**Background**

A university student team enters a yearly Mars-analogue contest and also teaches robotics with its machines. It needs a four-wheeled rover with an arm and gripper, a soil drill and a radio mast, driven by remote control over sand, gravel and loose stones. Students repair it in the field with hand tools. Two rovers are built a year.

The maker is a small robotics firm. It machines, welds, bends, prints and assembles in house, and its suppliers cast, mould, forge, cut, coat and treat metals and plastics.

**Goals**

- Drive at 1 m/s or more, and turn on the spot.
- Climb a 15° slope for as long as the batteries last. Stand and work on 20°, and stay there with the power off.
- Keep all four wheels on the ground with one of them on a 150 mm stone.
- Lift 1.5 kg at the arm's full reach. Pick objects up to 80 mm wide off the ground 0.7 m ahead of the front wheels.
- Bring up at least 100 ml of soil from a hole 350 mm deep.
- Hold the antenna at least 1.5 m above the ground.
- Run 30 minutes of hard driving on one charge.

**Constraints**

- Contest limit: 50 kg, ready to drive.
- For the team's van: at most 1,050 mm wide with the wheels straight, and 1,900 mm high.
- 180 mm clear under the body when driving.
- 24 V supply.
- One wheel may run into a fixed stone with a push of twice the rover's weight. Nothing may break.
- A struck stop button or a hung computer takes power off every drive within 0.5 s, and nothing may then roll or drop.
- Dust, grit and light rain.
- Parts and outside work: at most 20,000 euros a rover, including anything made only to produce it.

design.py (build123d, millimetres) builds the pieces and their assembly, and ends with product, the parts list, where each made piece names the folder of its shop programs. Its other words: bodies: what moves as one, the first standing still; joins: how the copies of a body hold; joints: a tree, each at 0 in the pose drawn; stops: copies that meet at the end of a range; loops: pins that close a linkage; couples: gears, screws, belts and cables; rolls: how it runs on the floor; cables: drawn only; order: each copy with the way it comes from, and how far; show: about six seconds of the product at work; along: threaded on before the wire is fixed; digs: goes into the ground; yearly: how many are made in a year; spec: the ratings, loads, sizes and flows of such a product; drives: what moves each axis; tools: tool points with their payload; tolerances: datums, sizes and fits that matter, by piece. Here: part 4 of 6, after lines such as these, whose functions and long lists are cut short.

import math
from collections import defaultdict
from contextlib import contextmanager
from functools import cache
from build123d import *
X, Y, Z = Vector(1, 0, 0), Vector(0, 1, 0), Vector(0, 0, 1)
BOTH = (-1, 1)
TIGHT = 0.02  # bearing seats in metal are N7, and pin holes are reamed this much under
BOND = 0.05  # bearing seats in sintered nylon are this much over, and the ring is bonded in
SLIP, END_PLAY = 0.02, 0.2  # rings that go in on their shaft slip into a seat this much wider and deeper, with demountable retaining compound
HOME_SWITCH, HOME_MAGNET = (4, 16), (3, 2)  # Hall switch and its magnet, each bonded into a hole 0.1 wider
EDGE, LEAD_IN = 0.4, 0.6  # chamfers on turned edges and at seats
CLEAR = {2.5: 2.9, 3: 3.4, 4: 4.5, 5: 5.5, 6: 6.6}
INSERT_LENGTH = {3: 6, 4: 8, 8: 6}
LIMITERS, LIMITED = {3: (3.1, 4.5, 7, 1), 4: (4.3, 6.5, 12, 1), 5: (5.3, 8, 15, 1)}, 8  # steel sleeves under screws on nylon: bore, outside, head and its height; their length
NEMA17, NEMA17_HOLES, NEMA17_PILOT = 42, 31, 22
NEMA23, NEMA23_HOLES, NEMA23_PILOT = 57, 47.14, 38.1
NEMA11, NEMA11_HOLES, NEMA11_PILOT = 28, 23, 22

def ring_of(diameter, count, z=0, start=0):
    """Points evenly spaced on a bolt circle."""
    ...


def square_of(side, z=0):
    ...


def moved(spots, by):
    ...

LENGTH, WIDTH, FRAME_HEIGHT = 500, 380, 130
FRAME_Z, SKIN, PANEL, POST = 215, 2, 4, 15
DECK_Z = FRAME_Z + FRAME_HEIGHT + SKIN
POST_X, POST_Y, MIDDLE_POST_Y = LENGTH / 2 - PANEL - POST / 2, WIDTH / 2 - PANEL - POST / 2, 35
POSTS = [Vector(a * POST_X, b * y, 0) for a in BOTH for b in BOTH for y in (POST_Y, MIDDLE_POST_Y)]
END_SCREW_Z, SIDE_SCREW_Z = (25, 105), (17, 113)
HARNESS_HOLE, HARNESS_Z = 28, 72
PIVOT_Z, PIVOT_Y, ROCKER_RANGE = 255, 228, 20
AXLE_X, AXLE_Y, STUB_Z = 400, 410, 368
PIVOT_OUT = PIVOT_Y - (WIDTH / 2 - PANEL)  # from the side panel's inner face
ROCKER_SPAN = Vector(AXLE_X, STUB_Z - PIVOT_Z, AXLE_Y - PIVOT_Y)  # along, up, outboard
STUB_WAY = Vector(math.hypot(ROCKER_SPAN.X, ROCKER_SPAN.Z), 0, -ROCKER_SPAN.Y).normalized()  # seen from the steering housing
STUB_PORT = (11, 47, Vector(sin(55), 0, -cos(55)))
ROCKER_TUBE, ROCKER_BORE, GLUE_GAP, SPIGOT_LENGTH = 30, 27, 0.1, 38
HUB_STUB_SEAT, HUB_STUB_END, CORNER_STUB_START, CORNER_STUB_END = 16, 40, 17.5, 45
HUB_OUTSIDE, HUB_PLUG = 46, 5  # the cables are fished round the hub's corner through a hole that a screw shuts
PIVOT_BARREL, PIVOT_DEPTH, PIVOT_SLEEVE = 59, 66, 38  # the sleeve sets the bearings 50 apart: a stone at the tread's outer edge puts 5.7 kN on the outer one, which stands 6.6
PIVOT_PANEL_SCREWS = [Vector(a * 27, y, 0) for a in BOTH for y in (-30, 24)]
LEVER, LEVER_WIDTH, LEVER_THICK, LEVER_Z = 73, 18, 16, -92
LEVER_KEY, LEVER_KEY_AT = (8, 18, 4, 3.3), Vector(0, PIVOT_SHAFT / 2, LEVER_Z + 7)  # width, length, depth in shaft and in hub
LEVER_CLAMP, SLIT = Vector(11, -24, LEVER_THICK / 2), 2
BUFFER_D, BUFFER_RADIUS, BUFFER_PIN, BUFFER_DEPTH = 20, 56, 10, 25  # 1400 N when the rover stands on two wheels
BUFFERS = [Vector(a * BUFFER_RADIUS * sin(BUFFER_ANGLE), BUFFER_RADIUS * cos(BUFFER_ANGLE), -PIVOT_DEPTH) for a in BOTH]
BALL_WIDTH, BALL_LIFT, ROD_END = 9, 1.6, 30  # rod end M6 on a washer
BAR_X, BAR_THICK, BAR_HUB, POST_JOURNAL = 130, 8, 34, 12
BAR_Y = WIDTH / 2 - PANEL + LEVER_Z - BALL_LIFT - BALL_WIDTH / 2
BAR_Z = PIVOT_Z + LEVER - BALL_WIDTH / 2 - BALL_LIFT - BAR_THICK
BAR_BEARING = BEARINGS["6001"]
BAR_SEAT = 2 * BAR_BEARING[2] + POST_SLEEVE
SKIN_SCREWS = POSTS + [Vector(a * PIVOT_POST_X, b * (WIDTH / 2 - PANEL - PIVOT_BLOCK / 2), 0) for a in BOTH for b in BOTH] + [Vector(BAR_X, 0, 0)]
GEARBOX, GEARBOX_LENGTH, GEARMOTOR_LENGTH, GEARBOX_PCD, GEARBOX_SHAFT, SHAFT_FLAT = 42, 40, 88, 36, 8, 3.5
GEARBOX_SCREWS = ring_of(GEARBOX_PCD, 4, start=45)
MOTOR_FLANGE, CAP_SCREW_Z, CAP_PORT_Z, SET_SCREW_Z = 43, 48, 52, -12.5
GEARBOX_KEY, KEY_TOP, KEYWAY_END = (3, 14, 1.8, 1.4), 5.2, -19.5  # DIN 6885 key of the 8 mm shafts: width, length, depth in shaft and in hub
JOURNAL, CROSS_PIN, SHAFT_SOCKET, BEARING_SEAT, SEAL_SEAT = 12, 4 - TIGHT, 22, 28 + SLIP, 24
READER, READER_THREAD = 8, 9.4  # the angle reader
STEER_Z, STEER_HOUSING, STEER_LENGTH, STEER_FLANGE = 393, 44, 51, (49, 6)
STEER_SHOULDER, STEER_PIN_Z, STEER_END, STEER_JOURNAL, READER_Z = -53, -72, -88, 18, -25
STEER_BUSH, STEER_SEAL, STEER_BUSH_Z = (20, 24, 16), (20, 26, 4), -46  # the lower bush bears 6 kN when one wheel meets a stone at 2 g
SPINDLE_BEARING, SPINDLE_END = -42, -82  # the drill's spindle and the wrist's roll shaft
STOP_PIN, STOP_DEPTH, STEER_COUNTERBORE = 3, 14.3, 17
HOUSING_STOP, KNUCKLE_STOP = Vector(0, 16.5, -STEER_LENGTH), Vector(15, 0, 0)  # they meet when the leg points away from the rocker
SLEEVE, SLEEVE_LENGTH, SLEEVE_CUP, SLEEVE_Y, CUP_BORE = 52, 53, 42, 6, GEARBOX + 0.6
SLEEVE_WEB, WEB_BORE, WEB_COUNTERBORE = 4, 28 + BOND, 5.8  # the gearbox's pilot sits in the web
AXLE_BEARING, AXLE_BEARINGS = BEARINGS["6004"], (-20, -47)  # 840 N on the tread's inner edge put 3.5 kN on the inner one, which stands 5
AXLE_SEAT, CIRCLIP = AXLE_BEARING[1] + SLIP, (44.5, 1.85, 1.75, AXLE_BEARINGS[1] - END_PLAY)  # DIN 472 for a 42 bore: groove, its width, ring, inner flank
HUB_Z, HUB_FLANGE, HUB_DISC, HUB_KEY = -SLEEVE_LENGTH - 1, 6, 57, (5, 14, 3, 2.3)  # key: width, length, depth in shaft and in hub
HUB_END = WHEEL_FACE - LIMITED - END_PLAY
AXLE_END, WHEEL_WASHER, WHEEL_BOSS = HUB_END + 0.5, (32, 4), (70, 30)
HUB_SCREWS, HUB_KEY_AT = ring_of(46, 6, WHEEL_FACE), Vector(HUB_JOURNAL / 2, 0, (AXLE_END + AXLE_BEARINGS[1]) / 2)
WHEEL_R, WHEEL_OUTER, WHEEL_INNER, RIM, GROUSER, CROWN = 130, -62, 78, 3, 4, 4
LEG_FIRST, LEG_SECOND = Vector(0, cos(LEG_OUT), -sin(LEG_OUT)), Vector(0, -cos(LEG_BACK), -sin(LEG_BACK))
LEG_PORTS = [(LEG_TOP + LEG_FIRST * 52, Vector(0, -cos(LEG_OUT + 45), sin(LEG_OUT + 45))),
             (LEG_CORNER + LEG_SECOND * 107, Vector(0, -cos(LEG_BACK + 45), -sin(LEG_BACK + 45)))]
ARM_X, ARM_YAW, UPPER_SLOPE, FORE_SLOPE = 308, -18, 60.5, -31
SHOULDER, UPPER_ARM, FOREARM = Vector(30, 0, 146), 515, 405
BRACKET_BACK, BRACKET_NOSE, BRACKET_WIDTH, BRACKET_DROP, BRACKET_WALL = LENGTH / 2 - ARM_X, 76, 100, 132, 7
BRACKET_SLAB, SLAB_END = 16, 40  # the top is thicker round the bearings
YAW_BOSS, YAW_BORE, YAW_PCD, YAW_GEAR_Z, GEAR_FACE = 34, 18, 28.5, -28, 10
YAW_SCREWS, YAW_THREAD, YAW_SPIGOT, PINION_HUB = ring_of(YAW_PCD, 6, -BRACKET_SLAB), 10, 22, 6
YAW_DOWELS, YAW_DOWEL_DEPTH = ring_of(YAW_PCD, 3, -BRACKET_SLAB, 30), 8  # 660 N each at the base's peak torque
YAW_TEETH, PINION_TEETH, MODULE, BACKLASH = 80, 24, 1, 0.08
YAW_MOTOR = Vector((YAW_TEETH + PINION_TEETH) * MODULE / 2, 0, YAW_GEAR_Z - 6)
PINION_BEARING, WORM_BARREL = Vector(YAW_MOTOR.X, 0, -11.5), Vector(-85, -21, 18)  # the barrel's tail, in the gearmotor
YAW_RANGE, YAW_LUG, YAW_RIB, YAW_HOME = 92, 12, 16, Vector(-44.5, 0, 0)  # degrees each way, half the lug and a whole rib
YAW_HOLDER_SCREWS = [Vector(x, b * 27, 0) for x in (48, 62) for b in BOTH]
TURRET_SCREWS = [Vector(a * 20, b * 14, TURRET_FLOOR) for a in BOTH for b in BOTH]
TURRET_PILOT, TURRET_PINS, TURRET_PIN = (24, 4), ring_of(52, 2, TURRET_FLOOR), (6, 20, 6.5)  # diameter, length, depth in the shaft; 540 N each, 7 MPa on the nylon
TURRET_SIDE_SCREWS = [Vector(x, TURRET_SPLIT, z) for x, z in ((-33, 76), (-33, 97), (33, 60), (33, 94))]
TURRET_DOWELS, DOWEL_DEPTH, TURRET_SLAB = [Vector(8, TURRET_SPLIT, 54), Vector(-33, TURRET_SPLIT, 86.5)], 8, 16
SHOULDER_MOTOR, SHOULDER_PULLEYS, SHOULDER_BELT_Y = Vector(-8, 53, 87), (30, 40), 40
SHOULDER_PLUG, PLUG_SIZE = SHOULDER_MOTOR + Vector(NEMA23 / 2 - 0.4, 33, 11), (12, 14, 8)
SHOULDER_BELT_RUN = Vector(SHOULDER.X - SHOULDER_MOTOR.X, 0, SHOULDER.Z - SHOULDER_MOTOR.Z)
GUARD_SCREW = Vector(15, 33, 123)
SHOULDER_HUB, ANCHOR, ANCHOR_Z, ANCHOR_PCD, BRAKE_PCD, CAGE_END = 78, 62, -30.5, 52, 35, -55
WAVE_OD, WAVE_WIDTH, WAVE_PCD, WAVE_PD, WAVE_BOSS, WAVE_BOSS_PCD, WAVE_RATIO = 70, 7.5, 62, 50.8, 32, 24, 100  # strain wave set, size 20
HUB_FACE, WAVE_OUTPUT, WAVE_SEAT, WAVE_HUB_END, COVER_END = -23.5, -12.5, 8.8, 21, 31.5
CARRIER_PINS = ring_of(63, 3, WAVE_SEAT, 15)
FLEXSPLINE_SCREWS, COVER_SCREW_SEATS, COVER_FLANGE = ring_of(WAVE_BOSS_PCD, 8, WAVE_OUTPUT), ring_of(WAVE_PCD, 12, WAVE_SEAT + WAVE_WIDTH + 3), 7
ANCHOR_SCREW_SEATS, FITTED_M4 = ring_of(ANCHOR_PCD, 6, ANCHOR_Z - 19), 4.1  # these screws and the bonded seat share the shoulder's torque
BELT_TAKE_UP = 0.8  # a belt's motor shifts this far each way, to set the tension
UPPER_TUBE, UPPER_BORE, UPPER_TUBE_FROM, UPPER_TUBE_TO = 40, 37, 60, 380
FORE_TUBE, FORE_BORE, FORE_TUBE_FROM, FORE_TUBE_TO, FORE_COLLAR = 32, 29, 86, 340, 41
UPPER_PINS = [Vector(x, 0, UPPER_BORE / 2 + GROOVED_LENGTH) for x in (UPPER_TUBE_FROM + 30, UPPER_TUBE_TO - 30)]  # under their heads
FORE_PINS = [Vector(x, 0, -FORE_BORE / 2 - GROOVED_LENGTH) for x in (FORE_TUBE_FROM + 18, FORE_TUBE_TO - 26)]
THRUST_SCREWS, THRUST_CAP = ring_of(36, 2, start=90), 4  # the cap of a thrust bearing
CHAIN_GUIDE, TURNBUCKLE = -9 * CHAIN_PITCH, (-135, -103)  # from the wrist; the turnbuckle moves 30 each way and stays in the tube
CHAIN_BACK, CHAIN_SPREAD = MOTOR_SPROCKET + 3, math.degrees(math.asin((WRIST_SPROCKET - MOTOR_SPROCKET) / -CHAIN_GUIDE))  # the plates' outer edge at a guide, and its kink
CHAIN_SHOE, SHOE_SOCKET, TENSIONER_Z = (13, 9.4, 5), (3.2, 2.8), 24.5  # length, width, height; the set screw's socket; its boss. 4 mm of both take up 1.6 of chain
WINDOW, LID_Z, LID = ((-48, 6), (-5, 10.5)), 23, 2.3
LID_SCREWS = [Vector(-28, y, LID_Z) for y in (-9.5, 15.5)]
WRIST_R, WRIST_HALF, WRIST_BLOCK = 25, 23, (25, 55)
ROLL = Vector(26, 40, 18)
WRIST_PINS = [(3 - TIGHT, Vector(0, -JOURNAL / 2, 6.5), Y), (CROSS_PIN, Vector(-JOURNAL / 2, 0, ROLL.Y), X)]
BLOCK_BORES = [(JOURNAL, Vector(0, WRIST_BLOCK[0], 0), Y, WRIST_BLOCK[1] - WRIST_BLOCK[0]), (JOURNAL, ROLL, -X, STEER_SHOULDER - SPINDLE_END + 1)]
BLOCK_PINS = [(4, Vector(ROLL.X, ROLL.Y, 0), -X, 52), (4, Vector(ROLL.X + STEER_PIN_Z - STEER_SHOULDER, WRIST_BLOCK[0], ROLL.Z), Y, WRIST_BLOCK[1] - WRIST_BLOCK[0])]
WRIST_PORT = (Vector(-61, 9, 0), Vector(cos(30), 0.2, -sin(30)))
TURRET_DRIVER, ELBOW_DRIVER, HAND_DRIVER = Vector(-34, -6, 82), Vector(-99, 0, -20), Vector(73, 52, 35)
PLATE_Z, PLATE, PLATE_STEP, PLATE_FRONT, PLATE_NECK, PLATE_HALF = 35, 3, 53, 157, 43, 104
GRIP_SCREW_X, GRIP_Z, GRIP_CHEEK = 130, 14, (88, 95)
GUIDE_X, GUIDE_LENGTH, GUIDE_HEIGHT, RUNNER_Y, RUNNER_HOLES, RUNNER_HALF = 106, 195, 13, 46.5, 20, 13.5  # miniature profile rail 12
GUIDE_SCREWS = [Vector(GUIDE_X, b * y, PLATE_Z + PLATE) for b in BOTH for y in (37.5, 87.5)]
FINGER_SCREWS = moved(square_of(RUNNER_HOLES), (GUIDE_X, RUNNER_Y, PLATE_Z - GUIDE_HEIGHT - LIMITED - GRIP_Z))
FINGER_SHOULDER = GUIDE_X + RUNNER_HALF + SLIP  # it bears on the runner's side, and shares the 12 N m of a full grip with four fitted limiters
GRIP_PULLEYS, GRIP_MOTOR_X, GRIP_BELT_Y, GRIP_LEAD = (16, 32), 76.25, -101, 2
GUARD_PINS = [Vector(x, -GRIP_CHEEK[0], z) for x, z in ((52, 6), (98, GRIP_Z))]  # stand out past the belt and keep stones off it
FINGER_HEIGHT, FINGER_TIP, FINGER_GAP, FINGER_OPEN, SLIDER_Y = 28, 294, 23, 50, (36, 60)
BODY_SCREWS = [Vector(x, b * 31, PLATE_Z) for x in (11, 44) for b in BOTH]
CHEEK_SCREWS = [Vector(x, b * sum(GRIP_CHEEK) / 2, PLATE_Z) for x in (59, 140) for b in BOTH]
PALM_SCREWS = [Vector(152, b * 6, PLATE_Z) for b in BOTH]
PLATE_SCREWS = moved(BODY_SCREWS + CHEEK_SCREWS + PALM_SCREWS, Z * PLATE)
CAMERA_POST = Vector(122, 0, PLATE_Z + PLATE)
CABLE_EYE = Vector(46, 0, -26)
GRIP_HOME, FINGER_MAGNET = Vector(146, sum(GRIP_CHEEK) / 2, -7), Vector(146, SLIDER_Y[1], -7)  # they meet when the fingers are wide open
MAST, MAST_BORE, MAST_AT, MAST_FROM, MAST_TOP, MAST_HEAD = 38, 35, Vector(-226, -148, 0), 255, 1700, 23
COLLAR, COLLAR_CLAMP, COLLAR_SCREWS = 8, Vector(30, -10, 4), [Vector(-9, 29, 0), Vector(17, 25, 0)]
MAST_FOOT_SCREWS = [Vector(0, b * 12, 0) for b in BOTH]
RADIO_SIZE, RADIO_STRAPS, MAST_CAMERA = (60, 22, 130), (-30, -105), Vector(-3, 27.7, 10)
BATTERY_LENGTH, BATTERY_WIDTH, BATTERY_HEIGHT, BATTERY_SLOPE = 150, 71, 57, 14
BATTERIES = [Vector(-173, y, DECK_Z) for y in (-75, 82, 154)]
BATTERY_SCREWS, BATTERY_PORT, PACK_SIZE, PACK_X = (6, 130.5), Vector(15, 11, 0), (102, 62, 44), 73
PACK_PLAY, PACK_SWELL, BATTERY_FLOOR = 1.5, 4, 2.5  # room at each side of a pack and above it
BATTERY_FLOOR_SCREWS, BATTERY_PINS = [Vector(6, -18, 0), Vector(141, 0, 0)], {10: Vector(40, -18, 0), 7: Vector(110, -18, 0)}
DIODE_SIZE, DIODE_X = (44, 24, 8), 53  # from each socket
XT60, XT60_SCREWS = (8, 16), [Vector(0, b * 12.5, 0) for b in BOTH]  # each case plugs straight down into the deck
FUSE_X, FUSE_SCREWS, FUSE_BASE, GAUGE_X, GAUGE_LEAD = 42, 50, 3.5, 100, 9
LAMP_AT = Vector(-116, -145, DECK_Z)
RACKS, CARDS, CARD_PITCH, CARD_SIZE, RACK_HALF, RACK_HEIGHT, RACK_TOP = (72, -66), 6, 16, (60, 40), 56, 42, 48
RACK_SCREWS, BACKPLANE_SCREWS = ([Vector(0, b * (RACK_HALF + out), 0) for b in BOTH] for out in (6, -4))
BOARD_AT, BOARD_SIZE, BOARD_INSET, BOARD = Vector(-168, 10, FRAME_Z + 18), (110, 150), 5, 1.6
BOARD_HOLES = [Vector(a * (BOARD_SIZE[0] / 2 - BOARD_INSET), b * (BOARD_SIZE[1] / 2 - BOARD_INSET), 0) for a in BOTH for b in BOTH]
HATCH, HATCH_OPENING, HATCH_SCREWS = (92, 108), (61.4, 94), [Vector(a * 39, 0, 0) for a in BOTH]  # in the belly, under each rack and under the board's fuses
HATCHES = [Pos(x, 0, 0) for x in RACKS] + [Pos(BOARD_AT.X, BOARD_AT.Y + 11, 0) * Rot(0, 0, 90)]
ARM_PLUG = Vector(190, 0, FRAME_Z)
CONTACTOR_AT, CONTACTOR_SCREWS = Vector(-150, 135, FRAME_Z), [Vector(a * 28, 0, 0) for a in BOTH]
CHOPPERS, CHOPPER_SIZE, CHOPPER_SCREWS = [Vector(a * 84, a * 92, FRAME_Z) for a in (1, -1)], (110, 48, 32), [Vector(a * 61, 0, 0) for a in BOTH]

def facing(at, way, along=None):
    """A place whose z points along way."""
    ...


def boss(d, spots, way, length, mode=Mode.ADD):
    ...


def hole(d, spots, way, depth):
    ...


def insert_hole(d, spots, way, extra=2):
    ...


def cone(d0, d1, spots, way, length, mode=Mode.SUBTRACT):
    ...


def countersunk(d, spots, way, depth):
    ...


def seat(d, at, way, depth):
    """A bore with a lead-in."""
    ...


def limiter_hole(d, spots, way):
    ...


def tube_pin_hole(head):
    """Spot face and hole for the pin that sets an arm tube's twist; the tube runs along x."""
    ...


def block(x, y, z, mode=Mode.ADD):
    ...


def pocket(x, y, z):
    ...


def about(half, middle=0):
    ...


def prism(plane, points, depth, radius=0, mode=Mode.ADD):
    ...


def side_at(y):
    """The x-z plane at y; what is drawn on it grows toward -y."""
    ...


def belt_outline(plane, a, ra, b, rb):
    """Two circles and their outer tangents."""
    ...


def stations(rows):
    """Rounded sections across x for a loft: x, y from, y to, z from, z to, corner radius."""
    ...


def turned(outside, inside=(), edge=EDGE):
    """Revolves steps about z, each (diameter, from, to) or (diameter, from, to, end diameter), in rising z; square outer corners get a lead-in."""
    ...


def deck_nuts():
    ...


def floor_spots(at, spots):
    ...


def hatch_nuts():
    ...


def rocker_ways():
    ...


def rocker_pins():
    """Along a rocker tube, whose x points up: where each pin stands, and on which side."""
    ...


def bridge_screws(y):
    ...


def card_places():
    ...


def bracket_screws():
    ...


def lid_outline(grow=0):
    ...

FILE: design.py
def make_wrist_knuckle():
    tube_end, half, neck = FORE_TUBE_TO - FOREARM, WRIST_HALF, FORE_COLLAR / 2 - 0.5
    with BuildPart() as knuckle:
        loft(stations([(tube_end - 4, -neck, neck, -neck, neck, neck - 0.5), (-42, -half, half, -WRIST_R, WRIST_R, 7), (-0.5, -half, half, 0.2 - WRIST_R, WRIST_R - 0.2, 2)]), ruled=True)
        boss(FORE_COLLAR, (tube_end - 36, 0, 0), X, 38)
        boss(2 * WRIST_R, (0, -half, 0), Y, 2 * half)
        seat(FORE_TUBE + 2 * GLUE_GAP, (tube_end - 36, 0, 0), X, 36)
        room, (length, width, height) = CHAIN_BACK + 1, CHAIN_SHOE  # the chain touches only its shoes
        for b in BOTH:
            boss(9, (CHAIN_GUIDE, 0, 0), Z * b, TENSIONER_Z)
            pocket(about(length / 2 + 0.3, CHAIN_GUIDE), about(width / 2 + 0.3), (0, b * (CHAIN_BACK + height + 0.2)))
            hole(4, (CHAIN_GUIDE, 0, 0), Z * b, TENSIONER_Z)
        pocket((tube_end, 0), (-5, 5), about(room))
        extrude(belt_outline(side_at(5), (CHAIN_GUIDE - 0.5, 0), room - 0.1, (0, 0), LID_Z - 0.1), 10, dir=-Y, mode=Mode.SUBTRACT)
        pocket((tube_end, 0), (0, 12.5), about(9.2))
        hole(2 * WRIST_R - 4, (0, -5, 0), Y, 15.5)
        pocket(*WINDOW, (0, WRIST_R))  # takes the sprocket and the shoes in, and reaches the sprocket's pin
        extrude(lid_outline(0.3), WRIST_R, dir=Z, mode=Mode.SUBTRACT)
        insert_hole(3, LID_SCREWS, -Z, 1)
        hole(4, (0, WRIST_PINS[0][1].Z, 0), -Z, WRIST_R)  # the pin is driven out here
        tube_pin_hole(FORE_PINS[1] - X * FOREARM)
        hole(18.5, (0, -half, 0), Y, 2 * half)
        seat(21 + BOND, (0, -half, 0), Y, 9)
        seat(21 + BOND, (0, half, 0), -Y, 5)
        hole(8, *WRIST_PORT, 60)
    return knuckle.part


def make_wrist_shaft():
    with BuildPart() as shaft:
        turned([(14.8, -20.5, -19), (JOURNAL, -19, WRIST_BLOCK[1])])
        for d, at, way in WRIST_PINS:
            hole(d, at, way, JOURNAL)
    return shaft.part


def make_wrist_block():
    near, far = WRIST_BLOCK
    with BuildPart() as part:
        with BuildSketch(side_at(far)) as sketch:
            Polygon((ROLL.X, -18), (ROLL.X, 31), (-14, 31), (-46, 22), (-46, -2), (-12, -18), align=None)
            fillet(sketch.vertices().filter_by(lambda v: v.X < 0), 12)
        extrude(amount=far - near)
        fillet(part.edges().filter_by(lambda edge: abs(edge.center().Y - far) < 0.01 and edge.center().X < ROLL.X - 1), 3)
        for bore in BLOCK_BORES:
            seat(*bore)
        for pin in BLOCK_PINS:
            hole(*pin)
        (_, pitch_pin, _, depth), (_, roll_screw, _, width) = BLOCK_PINS
        hole(5, pitch_pin - X * (depth - 2), -X, 30)  # the pin is driven out from behind
        insert_hole(4, roll_screw, Y, 0)
        hole(7.6, roll_screw + Y * width, -Y, 4.5)
    return part.part


def make_gripper_plate():
    half = [(1, PLATE_NECK), (PLATE_STEP, PLATE_NECK), (PLATE_STEP, PLATE_HALF), (PLATE_FRONT, PLATE_HALF)]
    with BuildPart() as plate:
        prism(Plane.XY.offset(PLATE_Z), half + [(x, -y) for x, y in half[::-1]], PLATE, 1.5)
        with BuildSketch(Plane.XY.offset(PLATE_Z)):
            with Locations(*[(70, b * 20) for b in BOTH]):
                SlotOverall(22, 8)
        extrude(amount=PLATE, mode=Mode.SUBTRACT)
        countersunk(3, PLATE_SCREWS, -Z, PLATE)
        countersunk(4, GUIDE_SCREWS, -Z, PLATE)
        hole(7, CAMERA_POST, -Z, PLATE)
    return plate.part


def make_gripper_body():
    with BuildPart() as body:
        prism(Plane.YZ.offset(2), [(-40, PLATE_Z), (-40, 4), (-20, -22), (20, -22), (40, 4), (40, PLATE_Z)], PLATE_STEP - 2, 2)
        for y in (-20, 42):
            prism(side_at(y), [(16, 29), (16, 8), (39, 8)], 22, 2, Mode.SUBTRACT)
        boss(13, CABLE_EYE - Y * 3, Y, 6)
        hole(7, CABLE_EYE - Y * 3, Y, 6)
        hole(24, (2, 0, 0), X, PLATE_STEP)
        seat(28 + BOND, (PLATE_STEP, 0, 0), -X, END_PLAY - SPINDLE_BEARING)
        hole(4, (PLATE_STEP + SET_SCREW_Z, 0, 0), Z, PLATE_Z)  # key hole to the set screw, under the plate
        insert_hole(READER, (PLATE_STEP + READER_Z, 0, -STEER_HOUSING / 2), Z, 4)
        insert_hole(3, [Vector(PLATE_STEP, spot.X, spot.Y) for spot in GEARBOX_SCREWS], -X)
        insert_hole(3, BODY_SCREWS, -Z)
    return body.part


def gripper_cheek(side):
    inner, outer = GRIP_CHEEK
    with BuildPart() as cheek:
        heel = [(36, PLATE_Z), (36, -32), (60, -32), (70, -7)] if side < 0 else [(54, PLATE_Z), (54, -7)]
        prism(side_at(max(side * inner, side * outer)), heel + [(155, -7), (155, PLATE_Z)], outer - inner, 2)
        pocket(about(14.2, GUIDE_X), (side * inner, side * outer), (PLATE_Z - GUIDE_HEIGHT - 0.5, PLATE_Z))  # the rail and its runners pass
        hole(9.4, (GRIP_SCREW_X, side * inner, GRIP_Z), Y * side, outer - inner)
        seat(11 + BOND, (GRIP_SCREW_X, side * inner, GRIP_Z), Y * side, 5)
        insert_hole(3, [spot for spot in CHEEK_SCREWS if spot.Y * side > 0], -Z, 0.5)
        if side < 0:
            with BuildSketch(Plane((GRIP_MOTOR_X, -inner, GRIP_Z), X, -Y)):
                SlotCenterToCenter(2 * BELT_TAKE_UP, NEMA11_PILOT + 0.3)
                with Locations(*square_of(NEMA11_HOLES)):
                    SlotCenterToCenter(2 * BELT_TAKE_UP, CLEAR[2.5])
            extrude(amount=outer - inner, mode=Mode.SUBTRACT)
            hole(4 - TIGHT, GUARD_PINS, -Y, outer - inner)
        else:
            hole(HOME_SWITCH[0] + 0.1, GRIP_HOME, Z, HOME_SWITCH[1])
    return cheek.part


def make_near_cheek():
    return gripper_cheek(-1)


def make_far_cheek():
    return gripper_cheek(1)


def finger_screws(side):
    return [Vector(spot.X, side * spot.Y, spot.Z) for spot in FINGER_SCREWS]


def make_left_finger():
    inner, outer = SLIDER_Y
    back, sole = GUIDE_X + 14.2, FINGER_SCREWS[0].Z
    with BuildPart() as finger:
        with BuildSketch(Plane.XY.offset(-FINGER_HEIGHT / 2)):
            with BuildLine():
                Polyline((180, 44), (PLATE_FRONT - 0.2, 44), (PLATE_FRONT - 0.2, inner), (back, inner), (back, outer), (156, outer), (156, 93), (180, 93))
                Spline((180, 93), (224, 77), (262, 53), (278, 48), tangents=((1, 0), (1, 0)))
                Polyline((278, 48), (FINGER_TIP - 1, 51), (FINGER_TIP - 3, 33), (FINGER_TIP, FINGER_GAP), (FINGER_TIP - 5, FINGER_GAP), (FINGER_TIP - 11, FINGER_GAP + 3), (264, FINGER_GAP + 2))
                grip = Spline((264, FINGER_GAP + 2), (220, 36), (180, 44), tangents=((-1, 0), (-1, 0)))
            make_face()
            with Locations(*[grip @ (k / 10) for k in range(1, 9)]):  # serrations
                Circle(1.5, mode=Mode.SUBTRACT)
            with BuildLine():
                Line((186, 52), (186, 85))
                Spline((186, 85), (222, 70), (262, 43), (268, 34))
                Spline((268, 34), (252, 34), (222, 44), (186, 52))
            make_face(mode=Mode.SUBTRACT)
        extrude(amount=FINGER_HEIGHT)
        block((GUIDE_X - 14, back + 2.5), about(14, RUNNER_Y), (sole, sole + LIMITED))  # foot on the runner
        block((FINGER_SHOULDER, back), SLIDER_Y, (sole, FINGER_HEIGHT / 2))
        prism(side_at(outer), [(FINGER_SHOULDER + x, FINGER_HEIGHT / 2 - z) for x, z in ((0, 0), (LEAD_IN, 0), (0, LEAD_IN))], outer - inner, mode=Mode.SUBTRACT)
        limiter_hole(3, FINGER_SCREWS, Z)
        seat(12.2, (GRIP_SCREW_X, inner, 0), Y, outer - inner)  # the nut is bonded in line with its screw
        hole(HOME_MAGNET[0] + 0.1, FINGER_MAGNET, -Y, HOME_MAGNET[1])
    return finger.part


def make_right_finger():
    left = make_left_finger()
    with BuildPart() as finger:
        mirror(left, Plane.XZ)
    return finger.part


def make_palm():
    with BuildPart() as palm:
        block((PLATE_FRONT + 0.5, PLATE_FRONT + 4), about(19), (-16, PLATE_Z))
        block((PLATE_FRONT - 10, PLATE_FRONT + 1), about(11), (PLATE_Z - 9, PLATE_Z))
        insert_hole(3, PALM_SCREWS, -Z, 1)
        hole(8, (PLATE_FRONT, 0, -4), X, 5)  # the range sensor looks through it
    return palm.part


def make_camera_post():
    with BuildPart() as post:
        block((-18, 25), about(21), (0, 2))
        boss(11, (0, 0, 0), Z, 30)
        cone(16, 11, (0, 0, 2), Z, 4, Mode.ADD)
        block(about(7), about(9), (28, 30))
        boss(6.8, (0, 0, 0), -Z, PLATE + 1)
        hole(4, (0, 0, 30), -Z, 40)
    return post.part


# ---------------------------------------------------------------- assembly, in the order of building

PLACES, BODIES, STEPS = defaultdict(list), defaultdict(list), [[]]
JOINS, JOINTS, STOPS, LOOPS, COUPLES, DRIVES, WHEELS, CABLES = [], [], [], [], [], [], [], []
LINKS, COPY = {}, {}  # frames and copies that the harness and the ratings refer to


def listed(vector):
    return [round(v, 4) for v in vector]


class Link:
    """A body, and a frame on it in which pieces are placed."""

    def __init__(self, body, frame=Location()):
        self.body, self.frame = body, frame

    def at(self, place=Location(), body=None):
        return Link(body or self.body, self.frame * place)

    def point(self, at=(0, 0, 0)):
        return (self.frame * Location(Vector(at))).position

    def way(self, way):
        return (self.point(way) - self.point()).normalized()

    def copy(self, piece, place=Location()):
        PLACES[piece].append(self.frame * place)
        BODIES[self.body].append(f"{piece}-{len(PLACES[piece])}")
        return BODIES[self.body][-1]

    def put(self, copies, way, travel):
        STEPS[-1].append({"put": copies, "from": listed(self.way(way)), "travel": travel} if STEPS[-1] else {"put": copies})
        return copies

    def fit(self, piece, place=Location(), way=Z, travel=80, **joins):
        """Places a copy, which comes from way; joins name what it is pressed, glued or welded to."""
        name = self.put([self.copy(piece, place)], way, travel)[0]
        for kind, others in joins.items():
            JOINS.extend([name, other, kind] for other in (others if isinstance(others, list) else [others]))
        return name

    def several(self, piece, spots, way, travel=60, along=None, **joins):
        """Copies whose z points along way, the side from which they come."""
        names = self.put([self.copy(piece, facing(spot, way, along)) for spot in spots], way, travel)
        JOINS.extend([name, other, kind] for kind, other in joins.items() for name in names)
        return names

    def inserts(self, d, spots, way, host):
        # Knurled inserts are melted in with an iron; they are drawn at their hole's size and listed as pressed
        self.several(f"Insert M{d}x{INSERT_LENGTH[d]}", spots, way, 12, press=host)

    def limiters(self, d, spots, way, host):
        self.several(f"Limiter M{d}", spots, way, 20, glue=host)

    def set_screw(self, d, length, flat, z):
        # Set screws, and all screws in shaft ends and on the corners, go in with thread locker, which isn't listed
        self.several(f"Set screw M{d}x{length}", [(flat + length, 0, z)], X, 12)

    def bearing(self, number, z, way, inner, outer, travel=60):
        """A ball bearing from z upward; its rings belong to the bodies inner and outer."""
        rings = [self.at(body=body).copy(f"Bearing {number} {ring} ring", Pos(0, 0, z)) for body, ring in ((inner, "inner"), (outer, "outer"))]
        return self.put(rings, way, travel)

    def unit(self, case, output, turning, way, travel=60):
        """A motor with its shaft, which belongs to the body turning."""
        return self.put([self.copy(case), self.at(body=turning).copy(output)], way, travel)

    @contextmanager
    def group(self, name, way, travel):
        """What is built aside, and then comes from way."""
        STEPS.append([])
        yield
        steps = STEPS.pop()
        first = not STEPS[-1]
        STEPS[-1].append({"group": name, "steps": steps})
        STEPS[-1].append({"put": ["@" + name]} if first else {"put": ["@" + name], "from": listed(self.way(way)), "travel": travel})

    def joint(self, name, moves, axis, limits=None, kind="hinge", at=(0, 0, 0)):
        JOINTS.append({"name": name, "type": kind, "on": self.body, "moves": moves, "at": listed(self.point(at)), "axis": listed(self.way(axis))}
                      | ({"range": list(limits)} if limits else {}))


def press(rings, shaft, housing, in_housing="press"):
    # Inner rings are a j5 push fit on their journals; they are drawn at the nominal size and listed as pressed
    for inner, outer in rings:
        JOINS.extend([[inner, shaft, "press"], [outer, housing, in_housing]])


def drive(joint, by, rated, peak, speed, brake=False):
    DRIVES.append({"joint": joint, "by": by, "rated": rated, "peak": peak, "speed": speed, "brake": brake})


def shaft_on_gearmotor(face, turning, shaft, motor, low, sensed=False):
    """A shaft with its two bearings, set on a gearmotor's output. Gives the shaft, the bearings and the motor."""
    rotor = face.at(body=turning)
    shaft = rotor.fit(shaft)
    if sensed:
        rotor.fit("Ring magnet", Pos(0, 0, READER_Z - 3), glue=shaft)
    rings = [face.bearing("6902", low, -Z, turning, face.body), face.bearing("6902", -9, Z, turning, face.body)]
    motor = face.unit(motor, motor + " shaft", turning, Z)
    rotor.set_screw(4, 4, KEY_TOP, SET_SCREW_Z)
    return shaft, rings, motor


def cap_on(face, cap):
    face.fit(cap)
    for b in BOTH:
        face.several("Button screw M3x8", [(0, b * 24, CAP_SCREW_Z)], Y * b, 15)


def thrust_cap(seat_face):
    seat_face.fit("Bearing cap", Pos(0, 0, -THRUST_CAP), -Z)
    seat_face.several("Countersunk screw M4x12", moved(THRUST_SCREWS, -Z * THRUST_CAP), -Z)


CHASSIS, TOWER = Link("chassis"), Link("tower")
SIDES = {"right": -1, "left": 1}
PIVOTS = {side: CHASSIS.at(facing((0, b * (WIDTH / 2 - PANEL), PIVOT_Z), Y * b, X * -b)) for side, b in SIDES.items()}


def build_frame():
    inside = CHASSIS.at(Pos(0, 0, FRAME_Z))
    floor = inside.fit("Floor", Pos(0, 0, -SKIN))
    standoffs = [inside.copy("Standoff M3x20", Location(spot - Z * SKIN)) for spot in floor_spots(BOARD_AT, BOARD_HOLES)]
    JOINS.extend([name, floor, "press"] for name in inside.put(standoffs, -Z, 20))
    inside.several("Clinch nut M4", hatch_nuts(), Z, 10, press=floor)
    inside.several("Frame post", POSTS, Z, along=X)
    inside.fit("Differential post", Pos(BAR_X, 0, 0))
    for side, pivot in PIVOTS.items():
        COPY[side + " block"] = pivot.fit("Pivot block", way=Y)
    inside.several("Button screw M4x10", moved(SKIN_SCREWS, -Z * SKIN), -Z)
    for side, pivot in PIVOTS.items():
        rocker = side + " rocker"
        pins = pivot.several("Dowel pin 10x50", moved(BUFFERS, Z * BUFFER_DEPTH), -Z, 30, press=COPY[side + " block"])
        COPY[side + " buffers"] = [pivot.fit("Rubber buffer", facing(spot - Z * 5, -Z), -Z, 30, press=pin) for spot, pin in zip(BUFFERS, pins)]
        COPY[side + " bearings"] = [pivot.bearing("6005", -24 - PIVOT_SLEEVE, Z, rocker, "chassis", 90)]
        pivot.at(body=rocker).fit("Pivot sleeve", Pos(0, 0, -12 - PIVOT_SLEEVE))
        COPY[side + " bearings"].append(pivot.bearing("6005", -12, Z, rocker, "chassis"))
        panel = pivot.at(Pos(0, FRAME_Z - PIVOT_Z, 0))
        panel.fit("Side panel", Location() if side == "right" else Pos(0, 0, PANEL) * Rot(0, 180, 0))
        panel.several("Button screw M5x14", moved(PIVOT_PANEL_SCREWS, (0, PIVOT_Z - FRAME_Z, PANEL)) + [(a * POST_X, z, PANEL) for a in BOTH for z in SIDE_SCREW_Z], Z)
    for a in BOTH:
        panel = CHASSIS.at(facing((a * (LENGTH / 2 - PANEL), 0, FRAME_Z), X * a, Y * a))
        sheet = panel.fit("End panel")
        panel.fit("Frame grommet", Pos(0, HARNESS_Z, 0), travel=20, press=sheet)  # buttoned in by its groove
        panel.several("Button screw M5x14", [(b * POST_Y, z, PANEL) for b in BOTH for z in END_SCREW_Z], Z)


def build_rocker(side):
    pivot, b = PIVOTS[side], SIDES[side]
    rocker = LINKS[side + " rocker"] = pivot.at(body=side + " rocker")
    pivot.joint(side + " rocker", rocker.body, Z * b, (-ROCKER_RANGE, ROCKER_RANGE))
    ends = {}
    with rocker.group(side + " rocker", Z, 150):
        hub = rocker.fit("Rocker hub")
        tubes = [rocker.at(facing((0, 0, PIVOT_OUT), way, Y - way * way.Y)) for way in rocker_ways()]
        stubs = [tube.fit("Hub stub", weld=hub) for tube in tubes]  # TIG; each weldment is aged before its tubes are bonded
        rocker.several("Button screw M5x10", [(0, HUB_OUTSIDE / 2, PIVOT_OUT)], Y, 20)
        for tube, root in zip(tubes, stubs):
            top = tube.point(Z * ROCKER_SPAN.length)
            name = ("front " if top.X > 0 else "rear ") + side
            toward = Vector(-top.X, b * PIVOT_Y - top.Y, 0).normalized()
            face = LINKS[name + " steering"] = Link(rocker.body, facing((top.X, top.Y, STEER_Z), Z, toward))
            LINKS[name + " tube"] = tube
            carbon = tube.fit("Rocker tube", Pos(0, 0, HUB_STUB_END), glue=root)
            with tube.group(name + " steering mount", Z, 80):
                ends[name] = face.fit("Steering housing")
                stub = LINKS[name + " stub"] = face.at(facing((0, 0, STUB_Z - STEER_Z), STUB_WAY, (-STUB_WAY.Z, 0, STUB_WAY.X)))
                spigot = stub.fit("Corner stub", weld=ends[name])
                stub.several("Stub bush", [Z * STUB_PORT[1] + STUB_PORT[2] * 6], STUB_PORT[2], 25, glue=spigot)
                JOINS.append([spigot, carbon, "glue"])
            for (z, way), host in zip(rocker_pins(), (root, root, spigot)):
                tube.several("Grooved pin", [Z * (HUB_STUB_END + z) + way * ROCKER_TUBE / 2], way, 15, press=host)
    press(COPY[side + " bearings"], hub, COPY[side + " block"])
    rocker.fit("Pivot spacer", Pos(0, 0, LEVER_Z + LEVER_THICK), -Z)
    rocker.fit("Lever key", Location(LEVER_KEY_AT - Y * LEVER_KEY[2]) * Rot(0, 0, 90), Y, 15)
    with rocker.group(side + " lever", -Z, 30):
        lever = rocker.fit("Lever", Pos(0, 0, LEVER_Z), clamp=hub)
        rocker.several("Cap screw M5x20", [LEVER_CLAMP + Z * LEVER_Z], X, 25)
    for a, buffer in zip(BOTH, COPY[side + " buffers"]):
        STOPS.append({"joint": side + " rocker", "at": -a * b * ROCKER_RANGE, "between": [lever, buffer]})
    for name, housing in ends.items():
        build_corner(name, housing, b)


def build_corner(name, housing, b):
    face, leg_body, wheel_body = LINKS[name + " steering"], name + " leg", name + " wheel"
    axis = face.point()
    leg = LINKS[name + " leg"] = Link(leg_body, Pos(axis.X, axis.Y, 0) * Rot(0, 0, 90 + 90 * b))
    face.fit("Lower bush", Pos(0, 0, STEER_BUSH_Z), -Z, 30, press=housing)
    with face.group(name + " steering drive", Z, 120):
        turn = Location(face.frame.inverse() * leg.frame * Pos(0, 0, STEER_Z))
        shaft = leg.fit("Steering shaft", Pos(0, 0, STEER_Z))
        leg.fit("Ring magnet", Pos(0, 0, STEER_Z + READER_Z - 3), glue=shaft)
        face.fit("Upper bush", glue=housing)
        motor = face.put([face.copy("Steering gearmotor"), face.at(turn, leg_body).copy("Steering gearmotor shaft")], Z, 60)
        face.at(turn, leg_body).set_screw(4, 4, KEY_TOP, SET_SCREW_Z)
        cap_on(face, "Steering cap")
    face.fit("Steering seal", Pos(0, 0, STEER_BUSH_Z - STEER_SEAL[2]), -Z, 50, press=housing)
    face.several("Set screw M5x6", [(0, STEER_HOUSING / 2 - 0.5, SET_SCREW_Z)], Y, 12)
    face.several("Cap screw M3x40", moved(GEARBOX_SCREWS, Z * (STEER_COUNTERBORE - STEER_LENGTH)), -Z)
    face.several("Magnet reader", [(READER_THREAD - STEER_HOUSING / 2, 0, READER_Z)], -X, 25)
    stop = face.fit("Dowel pin 3x16", facing(HOUSING_STOP + Z * STOP_DEPTH, -Z), -Z, 20, press=housing)
    away = leg.at(Pos(0, 0, STEER_Z + STEER_SHOULDER))
    hub_face = LINKS[name + " drive"] = leg.at(facing((0, SLEEVE_Y, WHEEL_R), Y, Z))
    wheel = hub_face.at(body=wheel_body)
    with leg.group(name + " leg", -Z, 60):
        tube = leg.fit("Leg")
        knuckle = away.fit("Knuckle", way=-LEG_FIRST, travel=40, weld=tube)  # TIG
        sleeve = hub_face.fit("Drive sleeve", way=-X, travel=40, weld=tube)
        for at, way in LEG_PORTS:
            leg.several("Cable bush", [at + way * 8], way, 15, glue=tube)
        pin = away.fit("Dowel pin 3x16", Location(KNUCKLE_STOP - Z * STOP_DEPTH), travel=20, press=knuckle)
        wheel_motor = hub_face.unit("Drive gearmotor", "Drive gearmotor shaft", wheel_body, Z, 110)
        hub_face.several("Cap screw M3x10", moved(GEARBOX_SCREWS, -Z * SLEEVE_WEB), -Z)
        cap_on(hub_face, "Drive cap")
        with hub_face.group(name + " axle", -Z, 70):
            axle = wheel.fit("Axle")
            rings = [hub_face.bearing("6004", z, way, wheel_body, leg_body) for z, way in zip(AXLE_BEARINGS, (Z, -Z))]
            wheel.fit("Hub key", Location(HUB_KEY_AT - X * HUB_KEY[2]), X, 15)
        press(rings, axle, sleeve, "glue")
        hub_face.fit("Bore circlip", Pos(0, 0, CIRCLIP[3] - CIRCLIP[2]), -Z, 30, snap=sleeve)
    away.fit("Dowel pin 4x32", facing((-16, 0, STEER_PIN_Z - STEER_SHOULDER), X), X, 45, press=knuckle)
    wheel.fit("Wheel hub", way=-Z, travel=30)
    bolts = moved(HUB_SCREWS, -Z * LIMITED)
    with wheel.group(name + " wheel", -Z, 150):
        tyre = wheel.fit("Wheel", Pos(0, 0, -SLEEVE_Y))
        wheel.limiters(4, bolts, -Z, tyre)
    wheel.several("Button screw M4x14", moved(bolts, -Z * LIMITERS[4][3]), -Z)
    wheel.fit("Wheel washer", Pos(0, 0, HUB_END), -Z)
    wheel.several("Countersunk screw M6x16", [(0, 0, HUB_END - WHEEL_WASHER[1])], -Z)
    ahead = math.degrees(math.atan2(away.way(X).cross(face.way(Y)).Z, away.way(X).dot(face.way(Y)))) % 360
    pins = math.degrees(math.acos((HOUSING_STOP.Y ** 2 + KNUCKLE_STOP.X ** 2 - STOP_PIN ** 2) / (2 * HOUSING_STOP.Y * KNUCKLE_STOP.X)))
    limits = round(ahead - 360 + pins, 1), round(ahead - pins, 1)
    face.joint(name + " steering", leg_body, Z, limits)
    STOPS.extend({"joint": name + " steering", "at": end, "between": [pin, stop]} for end in limits)
    hub_face.joint(name + " wheel", wheel_body, Z * -b)
    WHEELS.append([name + " wheel", tyre])
    drive(name + " steering", motor, 5, 12, 516)
    drive(name + " wheel", wheel_motor, 4.8, 14, 630, brake=True)


def build_differential():
    post = CHASSIS.at(Pos(BAR_X, 0, BAR_Z))
    bar = post.at(body="differential bar")
    post.joint("differential bar", bar.body, Z)
    with bar.group("differential bar", Z, 60):
        hub = bar.fit("Bar hub", weld=bar.fit("Differential bar"))  # TIG
        rings = [post.bearing("6001", BAR_SEAT - BAR_BEARING[2], -Z, "chassis", bar.body)]
        post.fit("Post sleeve", Pos(0, 0, BAR_BEARING[2]), -Z)
        rings.append(post.bearing("6001", 0, -Z, "chassis", bar.body))
    press(rings, "Differential post-1", hub)
    post.fit("Post sleeve", Pos(0, 0, BAR_SEAT))
    for side, b in SIDES.items():
        link, rocker = Link(side + " link", Pos(0, b * BAR_Y, PIVOT_Z + LEVER)), LINKS[side + " rocker"]
        lever_end, bar_end = facing((0, 0, 0), -X, Z), facing((BAR_X, 0, 0), X, Y)
        rocker.fit("Washer M6", Pos(0, LEVER, LEVER_Z - BALL_LIFT), -Z, 20)
        bar.fit("Washer M6", Pos(0, b * BAR_Y, BAR_THICK), travel=20)
        with link.group(side + " link", Vector(0, -b, 1), 40):
            link.fit("Threaded rod M6x90", facing((BAR_X / 2 + 45, 0, 0), X))
            for end, owner, way in ((lever_end, rocker, -X), (bar_end, bar, X)):
                link.fit("Nut M6", end * Pos(0, 0, -ROD_END - 5.2), way, 30)
                link.put([link.copy("Link eye", end), link.at(body=owner.body).copy("Link ball", end)], way, 30)
        rocker.several("Cap screw M6x25", [(0, LEVER, LEVER_Z - BALL_LIFT - BALL_WIDTH)], -Z, 30)
        bar.several("Cap screw M6x18", [(0, b * BAR_Y, BAR_THICK + BALL_LIFT + BALL_WIDTH)], Z, 30)
        link.at(body=rocker.body).joint(side + " link", link.body, Y, (-24, 24), "ball")
        LOOPS.append({"between": [link.body, bar.body], "at": listed(link.point(X * BAR_X)), "type": "ball"})
    with CHASSIS.group("post bridge", Z, 40):
        bridge = CHASSIS.fit("Post bridge")
        for b in BOTH:
            CHASSIS.several("Clinch nut M4", bridge_screws(b * (WIDTH / 2 - 2 * PANEL)), Y * -b, 10, press=bridge)
    for b in BOTH:
        CHASSIS.several("Button screw M4x14", bridge_screws(b * WIDTH / 2), Y * b, 20)

def build_electronics():
    inside = CHASSIS.at(Pos(0, 0, FRAME_Z))
    for k, x in enumerate(RACKS):
        rack = inside.at(Pos(x, 0, 0))
        with rack.group(f"card rack {k + 1}", Z, 150):
            rack.fit("Card rack")
            rack.fit("Backplane")
            rack.several("Tapping screw 2.9x9.5", moved(BACKPLANE_SCREWS, Z * (RACK_HEIGHT + BOARD)), Z)
        rack.several("Tapping screw 2.9x9.5", moved(RACK_SCREWS, -Z * SKIN), -Z)
        for slot, at in enumerate(card_places()):
            rack.fit("Feeder card" if (k, slot) == (0, 3) else "Motor controller", Location(at), -Z, 50)
    for place in HATCHES:
        hatch = inside.at(place * Pos(0, 0, -2 * SKIN))
        hatch.fit("Hatch", way=-Z, travel=20)
        hatch.several("Button screw M4x8", HATCH_SCREWS, -Z, 20)
    board = CHASSIS.at(Location(BOARD_AT))
    board.fit("Power board", travel=150)
    board.several("Button screw M3x6", moved(BOARD_HOLES, Z * BOARD), Z)
    for piece, at, screws in [("Contactor", CONTACTOR_AT, CONTACTOR_SCREWS)] + [("Brake chopper", at, CHOPPER_SCREWS) for at in CHOPPERS]:
        unit = CHASSIS.at(Location(at))
        if piece == "Brake chopper":  # set down beside the rocker's buffer, and slid in under it
            STEPS[-1].append({"put": [unit.copy(piece)], "path": [listed(move) for move in (X * math.copysign(32, at.X), Z * 150)]})
        else:
            unit.fit(piece, travel=150)
        unit.several("Button screw M4x12", moved(screws, -Z * SKIN), -Z)
        unit.several("Nut M4", moved(screws, Z * 4), Z)
    inside.fit("Harness plug", Location(ARM_PLUG - Z * FRAME_Z), travel=150, glue="Floor-1")
    foot = inside.at(Location(MAST_AT))
    with foot.group("mast foot", Z, 150):
        COPY["mast foot"] = foot.fit("Mast foot")
        foot.inserts(4, MAST_FOOT_SCREWS, -Z, COPY["mast foot"])
    foot.several("Button screw M4x10", moved(MAST_FOOT_SCREWS, -Z * SKIN), -Z)


def build_deck():
    under = CHASSIS.at(Pos(0, 0, DECK_Z - SKIN))
    with under.group("deck", Z, 60):
        deck = under.fit("Deck")
        under.several("Clinch nut M4", deck_nuts(), -Z, 10, press=deck)
        CHASSIS.fit("Activity lamp", Location(LAMP_AT))
        under.several("Lamp nut", [(LAMP_AT.X, LAMP_AT.Y, 0)], -Z, 20)
        for port in moved(BATTERIES, BATTERY_PORT):
            CHASSIS.fit("Battery socket", Location(port), -Z, 20)
            CHASSIS.several("Button screw M3x6", moved(XT60_SCREWS, port), Z, 20)
            CHASSIS.fit("Ideal diode", facing(port + Vector(DIODE_X, 0, -SKIN), -Z, X), -Z, 20, glue=deck)  # the deck cools it
    under.several("Button screw M4x10", moved(SKIN_SCREWS, Z * SKIN), Z)
    for k, at in enumerate(BATTERIES):
        battery = CHASSIS.at(Location(at))
        with battery.group(f"battery {k + 1}", Z, 70):
            case = battery.fit("Battery case")
            battery.fit("Fuse holder", Pos(FUSE_X, 0, BATTERY_HEIGHT))
            battery.several("Tapping screw 2.9x9.5", [(FUSE_X + a * FUSE_SCREWS / 2, 0, BATTERY_HEIGHT + FUSE_BASE) for a in BOTH], Z)
            battery.fit("Charge gauge", Pos(GAUGE_X, 0, BATTERY_HEIGHT - 1), glue=case)
            battery.fit("Battery plug", Location(BATTERY_PORT), -Z, 30, glue=case)
            battery.inserts(3, moved(BATTERY_FLOOR_SCREWS, Z * BATTERY_FLOOR), -Z, case)
            with battery.group(f"battery floor {k + 1}", -Z, 70):
                battery.fit("Battery pack", Pos(PACK_X, 0, BATTERY_FLOOR), glue=battery.fit("Battery floor"))  # on double-sided tape
            battery.several("Countersunk screw M3x8", BATTERY_FLOOR_SCREWS, -Z, 20)
        battery.several("Cap screw M4x12", [(x, 0, 6) for x in BATTERY_SCREWS], Z, 70)


def build_mast():
    collar = CHASSIS.at(Location(MAST_AT + Z * DECK_Z))
    top = CHASSIS.at(Location(MAST_AT + Z * MAST_TOP))
    ring = collar.fit("Mast collar")
    collar.several("Cap screw M4x14", moved(COLLAR_SCREWS, Z * COLLAR), Z)
    mast = CHASSIS.fit("Mast", Location(MAST_AT + Z * MAST_FROM), travel=140, clamp=ring)
    collar.several("Cap screw M4x20", [COLLAR_CLAMP], -Y)
    head = top.fit("Mast head", glue=mast)
    top.fit("Mast camera", facing(MAST_CAMERA, X, Y), X, 30, glue=top.fit("Camera hood", way=Y, glue=head))
    radio = top.fit("Radio", Pos(0, 0, MAST_HEAD), -Y)
    for z in RADIO_STRAPS:
        strap = top.copy("Radio strap", Pos(0, 0, MAST_HEAD + z))
        STEPS[-1].append({"put": [strap], "in_place": "tied"})
        JOINS.extend([[strap, mast, "tie"], [strap, radio, "tie"]])


def build_base():
    base = CHASSIS.at(Pos(ARM_X, 0, DECK_Z))
    turret = LINKS["turret"] = base.at(Rot(0, 0, ARM_YAW), "turret")
    face = base.at(Location(YAW_MOTOR) * Rot(180, 0, 0))
    bracket = base.fit("Arm bracket", way=X)
    base.several("Large washer M5", bracket_screws(), X)
    base.several("Cap screw M5x25", moved(bracket_screws(), X * 1.2), X)
    COPY["bracket"] = bracket
    base.fit("Home switch", Location(YAW_HOME - Z * HOME_SWITCH[1]), travel=20, glue=bracket)
    rings = [base.bearing("6807", YAW_BOSS - 7, Z, "turret", "chassis"), base.bearing("6807", -BRACKET_SLAB, -Z, "turret", "chassis", 20)]
    with turret.group("yaw shaft", Z, 80):
        shaft = turret.fit("Yaw shaft")
        turret.several("Dowel pin 6x20", moved(TURRET_PINS, -Z * TURRET_PIN[2]), Z, 20, press=shaft)
        turret.several("Dowel pin 3x16", moved(YAW_DOWELS, Z * YAW_DOWEL_DEPTH), -Z, 20, press=shaft)
    press(rings, shaft, bracket, "glue")
    gear = turret.fit("Yaw gear", way=-Z, travel=30)
    turret.fit("Gear bush", Pos(0, 0, YAW_GEAR_Z - 1), -Z, 15, glue=gear)
    turret.several("Cap screw M3x20", ring_of(YAW_PCD, 6, YAW_GEAR_Z), -Z, 30)
    pinion = base.at(Pos(YAW_MOTOR.X, 0, YAW_GEAR_Z) * Rot(0, 0, 180 + 180 / PINION_TEETH), "yaw pinion")
    outboard = base.at(Location(PINION_BEARING)).bearing("688", 0, -Z, pinion.body, "chassis", 20)
    with base.group("base drive", -Z, 40):
        holder = base.fit("Yaw holder")
        base.inserts(3, moved(YAW_HOLDER_SCREWS, -Z * BRACKET_WALL), Z, holder)
        motor = base.put([face.copy("Yaw motor"), pinion.copy("Yaw motor shaft", Pos(0, 0, YAW_MOTOR.Z - YAW_GEAR_Z) * Rot(180, 0, 0))], -Z, 40)
        base.several("Countersunk screw M3x10", moved(square_of(NEMA17_HOLES, 4), YAW_MOTOR), Z)
        driver = pinion.fit("Yaw pinion")
        pinion.set_screw(3, 3, KEY_TOP, GEAR_FACE + PINION_HUB / 2)
    press([outboard], motor[1], bracket, "glue")
    base.several("Countersunk screw M3x12", YAW_HOLDER_SCREWS, Z)
    base.joint("arm base", "turret", Z, about(YAW_RANGE, -ARM_YAW))
    base.joint("base motor", "yaw pinion", Z, at=YAW_MOTOR)
    COUPLES.append({"follows": "base motor", "drive": "arm base", "ratio": -YAW_TEETH / PINION_TEETH, "between": [driver, gear]})
    drive("arm base", motor, 22, 28, 20)


def build_shoulder():
    turret = LINKS["turret"]
    upper = LINKS["upper arm"] = turret.at(Location(SHOULDER) * Rot(0, -UPPER_SLOPE, 0), "upper arm")
    fixed, moving = turret.at(facing(SHOULDER, Y, X)), upper.at(facing((0, 0, 0), Y, X))
    fast = fixed.at(body="shoulder input")
    with turret.group("turret", Z, 60):
        drum = turret.fit("Turret")
        turret.inserts(4, TURRET_SIDE_SCREWS, Y, drum)
        fixed.inserts(3, square_of(NEMA17_HOLES, CAGE_END), -Z, drum)
        turret.limiters(5, moved(TURRET_SCREWS, Z * LIMITED), Z, drum)
        turret.fit("Magnet 3x2", Location(YAW_HOME + Z * 2), -Z, 10, glue=drum)
        turret.several("Dowel pin 4x16", moved(TURRET_DOWELS, -Y * DOWEL_DEPTH), Y, 20, press=drum)
    STOPS.extend({"joint": "arm base", "at": end, "between": [drum, COPY["bracket"]]} for end in about(YAW_RANGE, -ARM_YAW))
    turret.several("Cap screw M5x16", moved(TURRET_SCREWS, Z * (LIMITED + LIMITERS[5][3])), Z, 100)
    turret.fit("Joint driver", facing(TURRET_DRIVER, X, Z), travel=100, glue=drum)
    brake = fixed.at(facing((0, 0, ANCHOR_Z), -Z, X))
    with fixed.group("shoulder anchor", Z, 90):
        anchor = fixed.fit("Shoulder anchor", glue=drum)
        near_rings = fixed.bearing("F688", ANCHOR_Z, -Z, fast.body, "turret")
        brake_hub = brake.unit("Shoulder brake", "Shoulder brake hub", fast.body, Z)[1]
        brake.several("Cap screw M3x16", ring_of(BRAKE_PCD, 3, 13), Z)
    fixed.several("Cap screw M4x25", ANCHOR_SCREW_SEATS, -Z)
    with moving.group("shoulder hub", Z, 70):
        hub = upper.fit("Shoulder hub")
        carrier = moving.fit("Spline carrier", glue=hub)
        moving.put(pins := [moving.copy("Dowel pin 3x16", Location(spot - Z * 16.3)) for spot in CARRIER_PINS], Z, 20)
        JOINS.extend([pin, carrier, "press"] for pin in pins)
        press([moving.bearing("6807", -23, -Z, "turret", "upper arm")], anchor, carrier)
    fixed.fit("Flexspline")
    fixed.several("Cap screw M5x12", moved(FLEXSPLINE_SCREWS, Z * 4), Z)
    spline = moving.fit("Circular spline")
    with fast.group("shoulder input", Z, 130):
        shaft = fast.fit("Input shaft")
        generator = fast.fit("Wave generator")
        fast.set_screw(3, 5, SHAFT_FLAT, 18.5)
        fast.fit("Input spacer", Pos(0, 0, WAVE_HUB_END))
    with moving.group("shoulder cover", Z, 60):
        cover = moving.fit("Shoulder cover")
        press([moving.bearing("688", COVER_END - 6, -Z, fast.body, "upper arm")], shaft, cover)
    press([near_rings], shaft, anchor)
    moving.several("Cap screw M3x16", COVER_SCREW_SEATS, Z)
    face = turret.at(facing(SHOULDER_MOTOR, Y, X))
    with turret.group("turret side", Y, 60):
        side = turret.fit("Turret side")
        face.inserts(4, square_of(NEMA23_HOLES), Z, side)
        turret.inserts(3, [GUARD_SCREW], Y, side)
        press([fixed.bearing("6805", COVER_END - 7, -Z, "upper arm", "turret")], cover, side, "glue")
    turret.several("Cap screw M4x12", moved(TURRET_SIDE_SCREWS, Y * 4), Y)
    big = fast.at(Pos(0, 0, SHOULDER_BELT_Y))
    wheel = big.fit("Input pulley")
    big.set_screw(3, 4, SHAFT_FLAT, 9)
    small = turret.at(facing((SHOULDER_MOTOR.X, SHOULDER_BELT_Y, SHOULDER_MOTOR.Z), -Y, X), "shoulder rotor")
    with face.group("shoulder motor", Z, 60):
        motor = face.unit("Shoulder motor", "Shoulder motor shaft", small.body, Z)
        STEPS[-1][-1]["put"] = motor + [turret.copy("Shoulder motor socket", facing(SHOULDER_PLUG, X, Y))]
        pulley = small.fit("Shoulder motor pulley")
        small.set_screw(3, 4, SHAFT_FLAT, 9)
    face.several("Cap screw M4x12", square_of(NEMA23_HOLES, 5), Z)
    belt = turret.copy("Shoulder belt", facing((SHOULDER_MOTOR.X, SHOULDER_BELT_Y, SHOULDER_MOTOR.Z), Y, SHOULDER_BELT_RUN))
    STEPS[-1].append({"put": [belt], "in_place": "threaded"})  # endless: it is laid over the pulleys and tensioned by shifting the motor
    turret.fit("Belt guard", way=Y)
    turret.several("Button screw M3x8", [GUARD_SCREW + Y * 3], Y)
    encoder = fixed.at(facing((0, 0, CAGE_END), -Z, X))
    JOINS.extend([part, shaft, "glue"] for part in (brake_hub, encoder.unit("Shoulder encoder", "Shoulder encoder hub", fast.body, Z)[1]))
    encoder.several("Cap screw M3x40", square_of(NEMA17_HOLES, 35), Z)
    upper.fit("Upper tube", facing((UPPER_TUBE_FROM, 0, 0), X, Z), X, glue=hub)
    upper.several("Grooved pin", UPPER_PINS[:1], Z, 15, press=hub)
    fixed.joint("shoulder", "upper arm", -Z, (-UPPER_SLOPE, 120 - UPPER_SLOPE))
    fixed.joint("shoulder input", fast.body, -Z)
    face.joint("shoulder motor", small.body, -Z)
    COUPLES.extend([{"follows": "shoulder input", "drive": "shoulder", "ratio": WAVE_RATIO + 1, "between": [generator, spline], "unit": True},
                    {"follows": "shoulder motor", "drive": "shoulder input", "between": [pulley, wheel], "belt": belt}])
    drive("shoulder", motor, 60, 78, 15, brake=True)  # 0.63 N m x 1.33 x 101 x 0.72
